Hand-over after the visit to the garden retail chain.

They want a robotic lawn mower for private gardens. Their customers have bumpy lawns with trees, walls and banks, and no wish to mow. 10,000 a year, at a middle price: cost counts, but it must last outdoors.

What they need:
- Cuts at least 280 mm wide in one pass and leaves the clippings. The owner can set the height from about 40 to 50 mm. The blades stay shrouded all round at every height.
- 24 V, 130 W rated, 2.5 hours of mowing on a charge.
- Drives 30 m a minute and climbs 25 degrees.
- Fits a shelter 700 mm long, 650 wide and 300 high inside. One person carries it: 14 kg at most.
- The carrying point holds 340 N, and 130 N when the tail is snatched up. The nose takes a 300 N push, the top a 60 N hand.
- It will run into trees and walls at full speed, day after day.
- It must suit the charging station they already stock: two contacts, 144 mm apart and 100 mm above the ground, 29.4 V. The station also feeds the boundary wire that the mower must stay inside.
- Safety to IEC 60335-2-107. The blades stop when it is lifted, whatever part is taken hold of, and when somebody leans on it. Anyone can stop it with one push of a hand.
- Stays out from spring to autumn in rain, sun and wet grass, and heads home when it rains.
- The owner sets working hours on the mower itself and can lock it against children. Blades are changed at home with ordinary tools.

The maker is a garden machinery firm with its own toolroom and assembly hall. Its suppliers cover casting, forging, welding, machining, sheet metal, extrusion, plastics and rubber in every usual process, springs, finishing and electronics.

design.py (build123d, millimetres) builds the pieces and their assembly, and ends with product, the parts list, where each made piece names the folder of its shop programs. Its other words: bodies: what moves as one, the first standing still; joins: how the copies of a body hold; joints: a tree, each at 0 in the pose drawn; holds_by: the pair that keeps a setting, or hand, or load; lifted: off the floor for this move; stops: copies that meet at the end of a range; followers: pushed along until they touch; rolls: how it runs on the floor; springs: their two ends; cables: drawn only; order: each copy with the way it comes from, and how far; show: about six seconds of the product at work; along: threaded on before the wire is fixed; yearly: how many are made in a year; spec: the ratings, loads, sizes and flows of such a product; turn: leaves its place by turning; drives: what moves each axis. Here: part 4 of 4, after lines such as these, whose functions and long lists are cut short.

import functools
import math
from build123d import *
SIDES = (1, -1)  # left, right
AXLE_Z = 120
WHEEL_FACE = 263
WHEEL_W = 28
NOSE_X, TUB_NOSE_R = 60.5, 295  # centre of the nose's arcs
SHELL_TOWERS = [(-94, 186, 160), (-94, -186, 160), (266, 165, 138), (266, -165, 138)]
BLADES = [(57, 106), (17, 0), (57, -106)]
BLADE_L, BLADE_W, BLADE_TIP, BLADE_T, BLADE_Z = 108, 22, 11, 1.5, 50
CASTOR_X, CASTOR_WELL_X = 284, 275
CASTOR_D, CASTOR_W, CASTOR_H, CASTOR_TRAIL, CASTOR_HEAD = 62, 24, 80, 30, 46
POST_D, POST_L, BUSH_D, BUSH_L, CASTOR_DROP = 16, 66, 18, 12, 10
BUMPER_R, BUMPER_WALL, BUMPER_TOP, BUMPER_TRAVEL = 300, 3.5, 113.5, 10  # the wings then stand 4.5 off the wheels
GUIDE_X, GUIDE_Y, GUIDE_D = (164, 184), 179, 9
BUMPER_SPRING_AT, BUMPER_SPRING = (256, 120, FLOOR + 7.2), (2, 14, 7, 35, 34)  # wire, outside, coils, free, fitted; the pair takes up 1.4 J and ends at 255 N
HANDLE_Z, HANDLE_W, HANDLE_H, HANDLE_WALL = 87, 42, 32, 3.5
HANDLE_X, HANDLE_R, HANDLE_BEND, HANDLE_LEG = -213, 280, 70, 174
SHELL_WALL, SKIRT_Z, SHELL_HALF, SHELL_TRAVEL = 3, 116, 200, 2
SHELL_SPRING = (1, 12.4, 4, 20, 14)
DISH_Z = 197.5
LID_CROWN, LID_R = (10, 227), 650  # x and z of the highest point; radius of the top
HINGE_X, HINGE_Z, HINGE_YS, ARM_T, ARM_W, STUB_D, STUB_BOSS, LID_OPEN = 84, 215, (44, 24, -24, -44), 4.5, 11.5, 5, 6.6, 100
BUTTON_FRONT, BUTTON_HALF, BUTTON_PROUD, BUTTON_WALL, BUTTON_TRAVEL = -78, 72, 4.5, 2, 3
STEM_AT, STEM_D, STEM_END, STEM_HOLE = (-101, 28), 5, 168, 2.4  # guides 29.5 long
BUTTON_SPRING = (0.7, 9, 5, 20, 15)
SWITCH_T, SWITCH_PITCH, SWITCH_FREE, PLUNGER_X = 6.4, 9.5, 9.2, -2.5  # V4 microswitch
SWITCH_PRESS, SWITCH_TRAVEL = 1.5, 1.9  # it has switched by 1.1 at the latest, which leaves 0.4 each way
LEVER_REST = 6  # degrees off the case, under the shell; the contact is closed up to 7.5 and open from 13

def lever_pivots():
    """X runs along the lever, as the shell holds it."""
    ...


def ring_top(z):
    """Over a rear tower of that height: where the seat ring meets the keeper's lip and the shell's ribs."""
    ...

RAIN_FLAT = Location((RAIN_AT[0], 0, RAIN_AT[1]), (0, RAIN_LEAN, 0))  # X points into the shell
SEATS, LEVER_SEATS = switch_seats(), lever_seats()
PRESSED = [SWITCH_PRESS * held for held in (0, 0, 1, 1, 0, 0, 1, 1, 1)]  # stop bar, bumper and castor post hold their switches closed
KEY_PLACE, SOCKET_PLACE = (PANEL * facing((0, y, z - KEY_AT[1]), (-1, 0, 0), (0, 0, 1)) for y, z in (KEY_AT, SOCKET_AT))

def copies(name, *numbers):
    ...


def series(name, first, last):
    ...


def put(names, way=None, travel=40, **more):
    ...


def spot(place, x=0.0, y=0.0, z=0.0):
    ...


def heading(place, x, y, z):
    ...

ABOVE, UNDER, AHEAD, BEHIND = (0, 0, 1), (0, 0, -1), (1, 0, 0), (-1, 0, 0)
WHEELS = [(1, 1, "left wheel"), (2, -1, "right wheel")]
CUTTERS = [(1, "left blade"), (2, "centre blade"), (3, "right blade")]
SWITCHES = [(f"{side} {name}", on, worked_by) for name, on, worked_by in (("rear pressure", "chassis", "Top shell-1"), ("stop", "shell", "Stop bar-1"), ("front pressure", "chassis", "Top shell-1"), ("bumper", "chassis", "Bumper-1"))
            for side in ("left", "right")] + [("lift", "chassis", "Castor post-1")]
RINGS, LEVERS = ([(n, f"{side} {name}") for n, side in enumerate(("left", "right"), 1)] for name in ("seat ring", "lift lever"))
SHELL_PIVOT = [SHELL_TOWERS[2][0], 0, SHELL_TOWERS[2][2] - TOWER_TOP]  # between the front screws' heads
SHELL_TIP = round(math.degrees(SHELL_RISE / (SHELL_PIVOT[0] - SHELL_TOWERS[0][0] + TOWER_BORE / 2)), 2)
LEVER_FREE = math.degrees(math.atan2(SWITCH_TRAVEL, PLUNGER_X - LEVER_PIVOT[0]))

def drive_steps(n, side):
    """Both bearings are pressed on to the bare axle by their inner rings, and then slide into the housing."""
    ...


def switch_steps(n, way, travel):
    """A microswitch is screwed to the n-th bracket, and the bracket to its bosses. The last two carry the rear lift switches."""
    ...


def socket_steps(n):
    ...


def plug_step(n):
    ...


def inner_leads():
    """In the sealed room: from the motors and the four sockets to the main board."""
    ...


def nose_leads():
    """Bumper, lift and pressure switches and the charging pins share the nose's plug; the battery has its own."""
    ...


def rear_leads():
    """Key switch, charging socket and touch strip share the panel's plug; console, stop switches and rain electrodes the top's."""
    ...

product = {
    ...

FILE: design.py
    "joins": [
        *[[name, "Chassis tub-1", "press"] for name in series("Insert", 1, 8)],  # knurled and melted in
        *[[name, "Chassis tub-1", "press"] for name in copies("Castor bush", 1, 2)],  # their flanges are also caught between the castor's head and the post's clip
        *[[f"{a}-{n}", f"{b}-{n}", how] for n in (1, 2) for a, b, how in (("Lip seal", "Bearing housing", "press"), ("Bearing inner ring", "Axle", "press"), ("Back bearing inner ring", "Axle", "press"),
                                                                         ("Circlip", "Bearing housing", "snap"), ("Drive pin", "Gearbox shaft", "press"), ("Hub cap", "Wheel", "snap"))],
        *[[f"{a}-{n}", f"{b}-{n}", "press"] for n, _ in CUTTERS for a, b in (("Slinger", "Blade motor shaft"), ("Hub pin", "Blade motor shaft"), ("Hub pin", "Blade hub"))],
        *[[f"Magnet-{n}", holder, "glue"] for n, holder in enumerate(("Top shell-1", "Top shell-1", "Lid-1", "Lid-1"), 1)],
        ["Post clip-1", "Castor post-1", "snap"], ["Key ring-1", "Key-1", "linked"],
        ["Badge-1", "Top shell-1", "glue"], ["Display window-1", "Console-1", "glue"], ["Battery pad-1", "Battery tray-1", "glue"], ["Breather-1", "Inner cover-1", "snap"],
    ],
    "joints": [
        *[{"name": body, "type": "hinge", "on": "chassis", "moves": body, "at": [0, s * (WHEEL_FACE - WHEEL_W / 2), AXLE_Z], "axis": [0, 1, 0]} for _, s, body in WHEELS],
        *[{"name": body, "type": "hinge", "on": "chassis", "moves": body, "at": [*BLADES[n - 1], BLADE_Z], "axis": [0, 0, 1]} for n, body in CUTTERS],
        # the post can also turn in its bushes
        {"name": "castor drop", "type": "slide", "on": "chassis", "moves": "castor post", "at": [CASTOR_X, 0, CASTOR_H], "axis": [0, 0, -1], "range": [0, CASTOR_DROP], "holds_by": "load", "lifted": True},
        {"name": "castor swivel", "type": "hinge", "on": "castor post", "moves": "castor fork", "at": [CASTOR_X, 0, CASTOR_H], "axis": [0, 0, 1]},
        {"name": "castor wheel", "type": "hinge", "on": "castor fork", "moves": "castor wheel", "at": [CASTOR_X - CASTOR_TRAIL, 0, CASTOR_D / 2], "axis": [0, 1, 0]},
        {"name": "bumper", "type": "slide", "on": "chassis", "moves": "bumper", "at": [GUIDE_X[1], 0, BUMPER_TOP], "axis": [-1, 0, 0], "range": [0, BUMPER_TRAVEL]},
        # lifted at its rear or side, the shell turns about its front screws until the rear ones meet their towers
        {"name": "shell", "type": "turn-slide", "on": "chassis", "moves": "shell", "at": SHELL_PIVOT, "axis": [0, 0, -1], "about": [0, 1, 0], "range": {"slide": [0, SHELL_TRAVEL], "turn": [0, SHELL_TIP]}},
        *[{"name": body, "type": "slide", "on": "chassis", "moves": body, "at": [x, y, ring_top(z)], "axis": [0, 0, -1], "range": [0, SHELL_TRAVEL]} for (_, body), (x, y, z) in zip(RINGS, SHELL_TOWERS)],
        # two pairs of magnets keep the lid shut; open, it leans past centre on its stop, and its four arms are sized for 45 N against the stop, at which the mower tips
        {"name": "lid", "type": "hinge", "on": "shell", "moves": "lid", "at": [HINGE_X, 0, HINGE_Z], "axis": [0, 1, 0], "range": [0, LID_OPEN], "holds_by": "hand"},
        {"name": "stop button", "type": "slide", "on": "shell", "moves": "stop button", "at": [STEM_AT[0], 0, DISH_Z], "axis": [0, 0, -1], "range": [0, BUTTON_TRAVEL]},
        {"name": "key", "type": "hinge", "on": "chassis", "moves": "key", "at": spot(KEY_PLACE), "axis": heading(KEY_PLACE, 0, 0, -1), "range": [0, 90], "holds_by": ["Key-1", "Key switch-1"]},

        *[{"name": f"{name} plunger", "type": "slide", "on": on, "moves": f"{name} plunger", "at": spot(seat, PLUNGER_X, SWITCH_FREE, SWITCH_T / 2), "axis": heading(seat, 0, -1, 0), "range": [-pressed, round(SWITCH_TRAVEL - pressed, 2)]}
          for (name, on, _), seat, pressed in zip(SWITCHES, SEATS, PRESSED)],
        *[{"name": body, "type": "hinge", "on": "chassis", "moves": body, "at": spot(pivot), "axis": heading(pivot, 0, 0, 1), "range": [-LEVER_REST, round(LEVER_FREE - LEVER_REST, 1)]} for (_, body), pivot in zip(LEVERS, lever_pivots())],
    ],
    "stops": [
        {"joint": "castor drop", "at": 0, "between": ["Castor head-1", "Castor bush-1"]}, {"joint": "castor drop", "at": CASTOR_DROP, "between": ["Post clip-1", "Castor bush-2"]},
        *[{"joint": "bumper", "at": end, "between": ["Bumper-1", "Chassis tub-1"]} for end in (0, BUMPER_TRAVEL)],
        {"joint": "shell.slide", "at": 0, "between": ["Shell screw-3", "Chassis tub-1"]}, {"joint": "shell.slide", "at": SHELL_TRAVEL, "between": ["Top shell-1", "Chassis tub-1"]},
        {"joint": "shell.turn", "at": SHELL_TIP, "between": ["Shell screw-1", "Chassis tub-1"]}, *[{"joint": body, "at": 0, "between": [f"Seat ring-{n}", "Inner cover-1"]} for n, body in RINGS],
        {"joint": "stop button", "at": 0, "between": ["Stop bar-1", "Top shell-1"]}, {"joint": "stop button", "at": BUTTON_TRAVEL, "between": ["Stop button-1", "Top shell-1"]},
        {"joint": "lid", "at": 0, "between": ["Lid-1", "Top shell-1"]}, {"joint": "lid", "at": LID_OPEN, "between": ["Lid-1", "Front cover-1"]},
    ],
    "followers": [
        *[{"joint": f"{name} plunger", "between": [f"Plunger-{n}", worked_by], "toward": -1} for n, (name, _, worked_by) in enumerate(SWITCHES, 1)],
        *[{"joint": body, "between": [f"Seat ring-{n}", "Top shell-1"], "toward": -1} for n, body in RINGS],
        *[{"joint": body, "between": [f"Switch lever-{n}", "Top shell-1"], "toward": 1} for n, body in LEVERS],
    ],
    "springs": [
        *[{"copy": f"Bumper spring-{n}", "from": ["chassis", [BUMPER_SPRING_AT[0], s * BUMPER_SPRING_AT[1], BUMPER_SPRING_AT[2]]], "to": ["bumper", [BUMPER_SPRING_AT[0] + BUMPER_SPRING[4], s * BUMPER_SPRING_AT[1], BUMPER_SPRING_AT[2]]]} for n, s in enumerate(SIDES, 1)],
        *[{"copy": f"Shell spring-{n}", "from": ["chassis", [x, y, z]], "to": [dict(RINGS).get(n, "shell"), [x, y, z + SHELL_SPRING[4]]]} for n, (x, y, z) in enumerate(SHELL_TOWERS, 1)],
        *[{"copy": f"Button spring-{n}", "from": ["shell", [STEM_AT[0], s * STEM_AT[1], DISH_Z]], "to": ["stop button", [STEM_AT[0], s * STEM_AT[1], DISH_Z + BUTTON_SPRING[4]]]} for n, s in enumerate(SIDES, 1)],
    ],
    # 60 rpm free gives 47 rpm under load, which is 35 m a minute; the bridges limit the wheels to 2.9 A and the blades to 2.1 A
    # a 30 degree slope asks 3.9 N m of each wheel with the grass's drag; driving straight up, the castor stays loaded to about 32 degrees. The lift loop acts once the castor has hung 8 mm, or the shell's rear has stood 3 mm up, for 0.4 s
    "drives": [
        *[{"joint": body, "by": [f"Gearbox-{n}", f"Gearbox shaft-{n}"], "rated": 5, "peak": 6.4, "speed": 280} for n, _, body in WHEELS],
        *[{"joint": body, "by": [f"Blade motor-{n}", f"Blade motor shaft-{n}"], "rated": 0.05, "peak": 0.07, "speed": 34800} for n, body in CUTTERS],
    ],
    "rolls": {"along": [1, 0, 0], "wheels": [["left wheel", "Wheel-1"], ["right wheel", "Wheel-2"], ["castor wheel", "Castor wheel-1"]]},
    # 24 V: battery (7.0 Ah), 1.5 mm2 leads, XT30 plug, 15 A fuse on the main board; 5.4 A rated, 12.2 A with all five bridges at their limit
    # Control rail, 24 V: from the fuse through a 0.5 A resettable fuse and the key switch, 0.2 mm2 leads; it feeds the converter and the relays' coils
    # Drive rail, 24 V: from the fuse through a 16 A relay, precharged through 470R; its coil runs through the two stop and four pressure switches in series, so that each of them, and the key, cuts all drives
    # An open loop, or any of the three lift switches (castor, and the shell's rear corners; in series, each held closed), also clears a latch, which only START sets again; a second relay then shorts the wheel motors, and the blades' bridges brake; a diode across the drive relay returns their surge to the pack
    # 5 V, 0.5 A: step-down converter on the main board; controller, clock, accelerometer, touch sensor, encoders, console, wire sensor board
    # Charging, 29.4 V 3 A: nose pins or rear socket, each through a diode of its own that keeps it dead away from the dock, and a switch that the battery's thermistor opens
    # Nose plug and its socket: the plus pin's lead is joined to contacts 1 to 3 and the minus pin's, with the bumper switches' returns, to 4 to 6; bumper switches 7 and 8, lift loop 9 and 10, pressure loop 11 and 12
    # Wheel motors: a DRV8874 bridge each, 2.9 A, 0.75 mm2 pair, and a 4-core cable from the encoder; blade motors: a DRV8874 each, 2.1 A, 0.5 mm2 pair; the controller reads all five currents
    # Bumper and lift switches, rain electrodes, touch strip and battery thermistor: controller inputs, 0.2 mm2 leads
    # Key switch: 2-core cable; the touch strip's lead is a single wire, laid clear of the others
    # Wire coils: 4-core cable; keys, display and buzzer: 6-core cable to the key board, and a ribbon on from there
    # Whatever lies outside the sealed room comes in through one of four M12 sockets: nose, battery, top and rear panel
    "cables": inner_leads() + nose_leads() + rear_leads(),
    "order": [
        put("Chassis tub-1"), put(series("Insert", 1, 8), ABOVE, 70), put("Castor bush-1", UNDER), put("Castor bush-2", ABOVE),
        put(["Key switch-1", "Key-1"], BEHIND), put("Key switch nut-1", path=[heading(KEY_PLACE, 0, 0, -27), [0, 0, 70]]), put("Charging socket-1", BEHIND), put("Socket nut-1", path=[[17, 0, 0], [0, 0, 70]]),
        put(series("Motor gasket", 1, 3), ABOVE, 70), *[put([f"Blade motor-{n}", f"Blade motor shaft-{n}"], ABOVE, 90) for n, _ in CUTTERS], put(series("Motor screw", 1, 6), UNDER, 50),
        *drive_steps(1, 1), *drive_steps(2, -1), put("Strut-1", ABOVE), *[put(f"Strut screw-{n}", (0, s, 0), 15) for n, s, _ in WHEELS],
        {"group": "castor", "steps": [put(["Castor head-1", "Castor fork-1", "Castor wheel-1"]), put("Castor post-1", ABOVE)]},
        *[put([f"Microswitch-{n}", f"Plunger-{n}"], ABOVE, 70) for n in (7, 8)], put("@castor", UNDER, 80), put("Post clip-1", path=[[-25, 0, 0], [0, 0, 40]]),
        put(["Microswitch-9", "Plunger-9"], path=[[3, 0, 0], [0, 0, 40]]), put(series("Bumper switch screw", 1, 6), ABOVE, 70), put(copies("Bumper spring", 1, 2), ABOVE, 70),
        {"group": "bumper", "steps": [put("Bumper-1"), put(copies("Charging pin", 1, 2), AHEAD), put(copies("Ring terminal", 1, 2), path=[[-10, 0, 0], [0, 0, -30]]), put(copies("Terminal nut", 1, 2), path=[[-10, 0, 0], [0, 0, -30]])]},
        put("@bumper", ABOVE, 80), put(copies("Bumper retainer", 1, 2), ABOVE, 50), put(series("Retainer screw", 1, 4), ABOVE, 60),
        {"group": "handle", "steps": [put("Lower handle-1"), put("Touch strip-1", ABOVE), put(copies("Strip screw", 1, 2), ABOVE), put("Upper handle-1", ABOVE), put(series("Handle screw", 1, 4), UNDER)]},
        put("@handle", BEHIND, 60), put(copies("Tongue screw", 1, 2), ABOVE, 90),
        put(["Main board-1", "Wire sensor board-1"], ABOVE, 80), put(series("Board screw", 1, 8), ABOVE, 80), *[step for n in range(1, 5) for step in socket_steps(n)], plug_step(1), plug_step(4),
        {"group": "cover", "steps": [put("Inner cover-1"), put("Perimeter seal-1", UNDER, 60), put("Breather-1", ABOVE, 10)]},
        put(copies("Shell spring", 1, 2), ABOVE), put(copies("Seat ring", 1, 2), ABOVE),  # pins of the nest, up through the rear towers, centre them until the cover is down
        put("@cover", ABOVE, 90), put(series("Cover screw", 1, 4), ABOVE, 100), put(series("Cover screw", 5, 8), UNDER, 110), *[step for n in (1, 2, 5, 6) for step in switch_steps(n, ABOVE, 30)],
        {"group": "tray", "steps": [put("Battery tray-1"), *[put([f"Microswitch-{n}", f"Plunger-{n}"], AHEAD, 20) for n in (5, 6)], put(series("Tray switch screw", 1, 4), AHEAD, 20),
                                    put(series("Switch nut", 9, 12), path=[[-10, 0, 0], [0, 0, 30]]), put("Battery pad-1", ABOVE, 60)]},
        put("@tray", ABOVE, 80), put("Battery-1", ABOVE, 80), put("Battery strap-1", ABOVE, 70), put(copies("Strap screw", 1, 2), ABOVE, 80), plug_step(2),
        {"group": "console", "steps": [put("Console-1"), put("Display window-1", ABOVE), put(["Display board-1", "Display glass-1"], UNDER), put("Key mat-1", UNDER), put("Key board-1", UNDER), put(series("Panel screw", 1, 10), UNDER)]},
        {"group": "lid", "steps": [put("Lid-1"), put(copies("Magnet", 3, 4), UNDER)]},
        {"group": "top", "steps": [
            put("Top shell-1"), put("Badge-1", ABOVE), put(copies("Magnet", 1, 2), ABOVE), put("@console", ABOVE), put(series("Console screw", 1, 4), UNDER, 100),
            put(copies("Rain electrode", 1, 2), heading(RAIN_FLAT, -1, 0, 0)), *[put(copies(name, 3, 4), path=[heading(RAIN_FLAT, 10, 0, 0), [0, 0, -80]]) for name in ("Ring terminal", "Terminal nut")],
            *switch_steps(3, UNDER, 100), *switch_steps(4, UNDER, 100), put(copies("Button spring", 1, 2), ABOVE), put("Stop button-1", ABOVE, 60), put("Stop bar-1", UNDER, 100), put(copies("Button screw", 1, 2), UNDER, 100),
            put("@lid", ABOVE, 50), put("Front cover-1", ABOVE), put(series("Console screw", 5, 10), UNDER, 100), put("Cable clip-1", UNDER, 100), put("Clip screw-1", UNDER, 100), put(copies("Shell spring", 3, 4), UNDER, 80)]},
        plug_step(3), put("@top", ABOVE, 100), put(series("Shell screw", 1, 4), UNDER, 120),
        *[put(f"{name}-{n}", (0, s, 0), 50) for n, s, _ in WHEELS for name in ("Wheel", "Wheel washer", "Wheel screw", "Hub cap")],
        put(series("Slinger", 1, 3), UNDER, 50), put(series("Blade hub", 1, 3), UNDER, 50), put(series("Hub pin", 1, 3), path=[[26, 0, 0], [0, 0, -50]]),
        put(series("Blade spacer", 1, 3), UNDER), put(series("Blade", 1, 3), UNDER), put(series("Blade washer", 1, 3), UNDER), put(series("Blade screw", 1, 3), UNDER), put("Key ring-1", in_place="threaded"),
    ],
    "show": [
        {"move": {"lid": LID_OPEN, "key": 90}, "seconds": 0.8},
        {"move": {"lid": 0}, "seconds": 0.6},
        {"move": {"roll": 750, **{body: -2880 for _, body in CUTTERS}}, "seconds": 2, "steady": True},
        {"move": {"bumper": BUMPER_TRAVEL, **{body: -3240 for _, body in CUTTERS}}, "seconds": 0.3, "steady": True},
        {"move": {"roll": 250, "bumper": 0, "castor swivel": 180, **{body: -5400 for _, body in CUTTERS}}, "seconds": 1.5, "steady": True},
        {"move": {"stop button": BUTTON_TRAVEL, **{body: -5760 for _, body in CUTTERS}}, "seconds": 0.5},
        {"move": {"stop button": 0}, "seconds": 0.3},
    ],
    "spec": {"size": [600, 566, 240], "grams": 12000, "volts": 24, "watts": 130, "run_hours": 2.5, "loads": [
        {"on": "Lower handle-1", "newtons": 340, "way": [-1, 0, 0], "at": [HANDLE_X + HANDLE_W / 2, 0, HANDLE_Z - 2]},  # carried, with three times its weight
        {"on": "Lower handle-1", "newtons": 130, "way": [0, 0, 1], "at": [HANDLE_X, 0, HANDLE_Z - HANDLE_H / 2]},  # its tail snatched up
        {"on": "Bumper-1", "newtons": 300, "way": [-1, 0, 0], "at": [NOSE_X + BUMPER_R, 0, BUMPER_TOP - 5]},
        {"on": "Lid-1", "newtons": 60, "way": [0, 0, -1], "at": [LID_CROWN[0], 0, LID_CROWN[1]]},  # a hand on the shut lid
    ]},
}
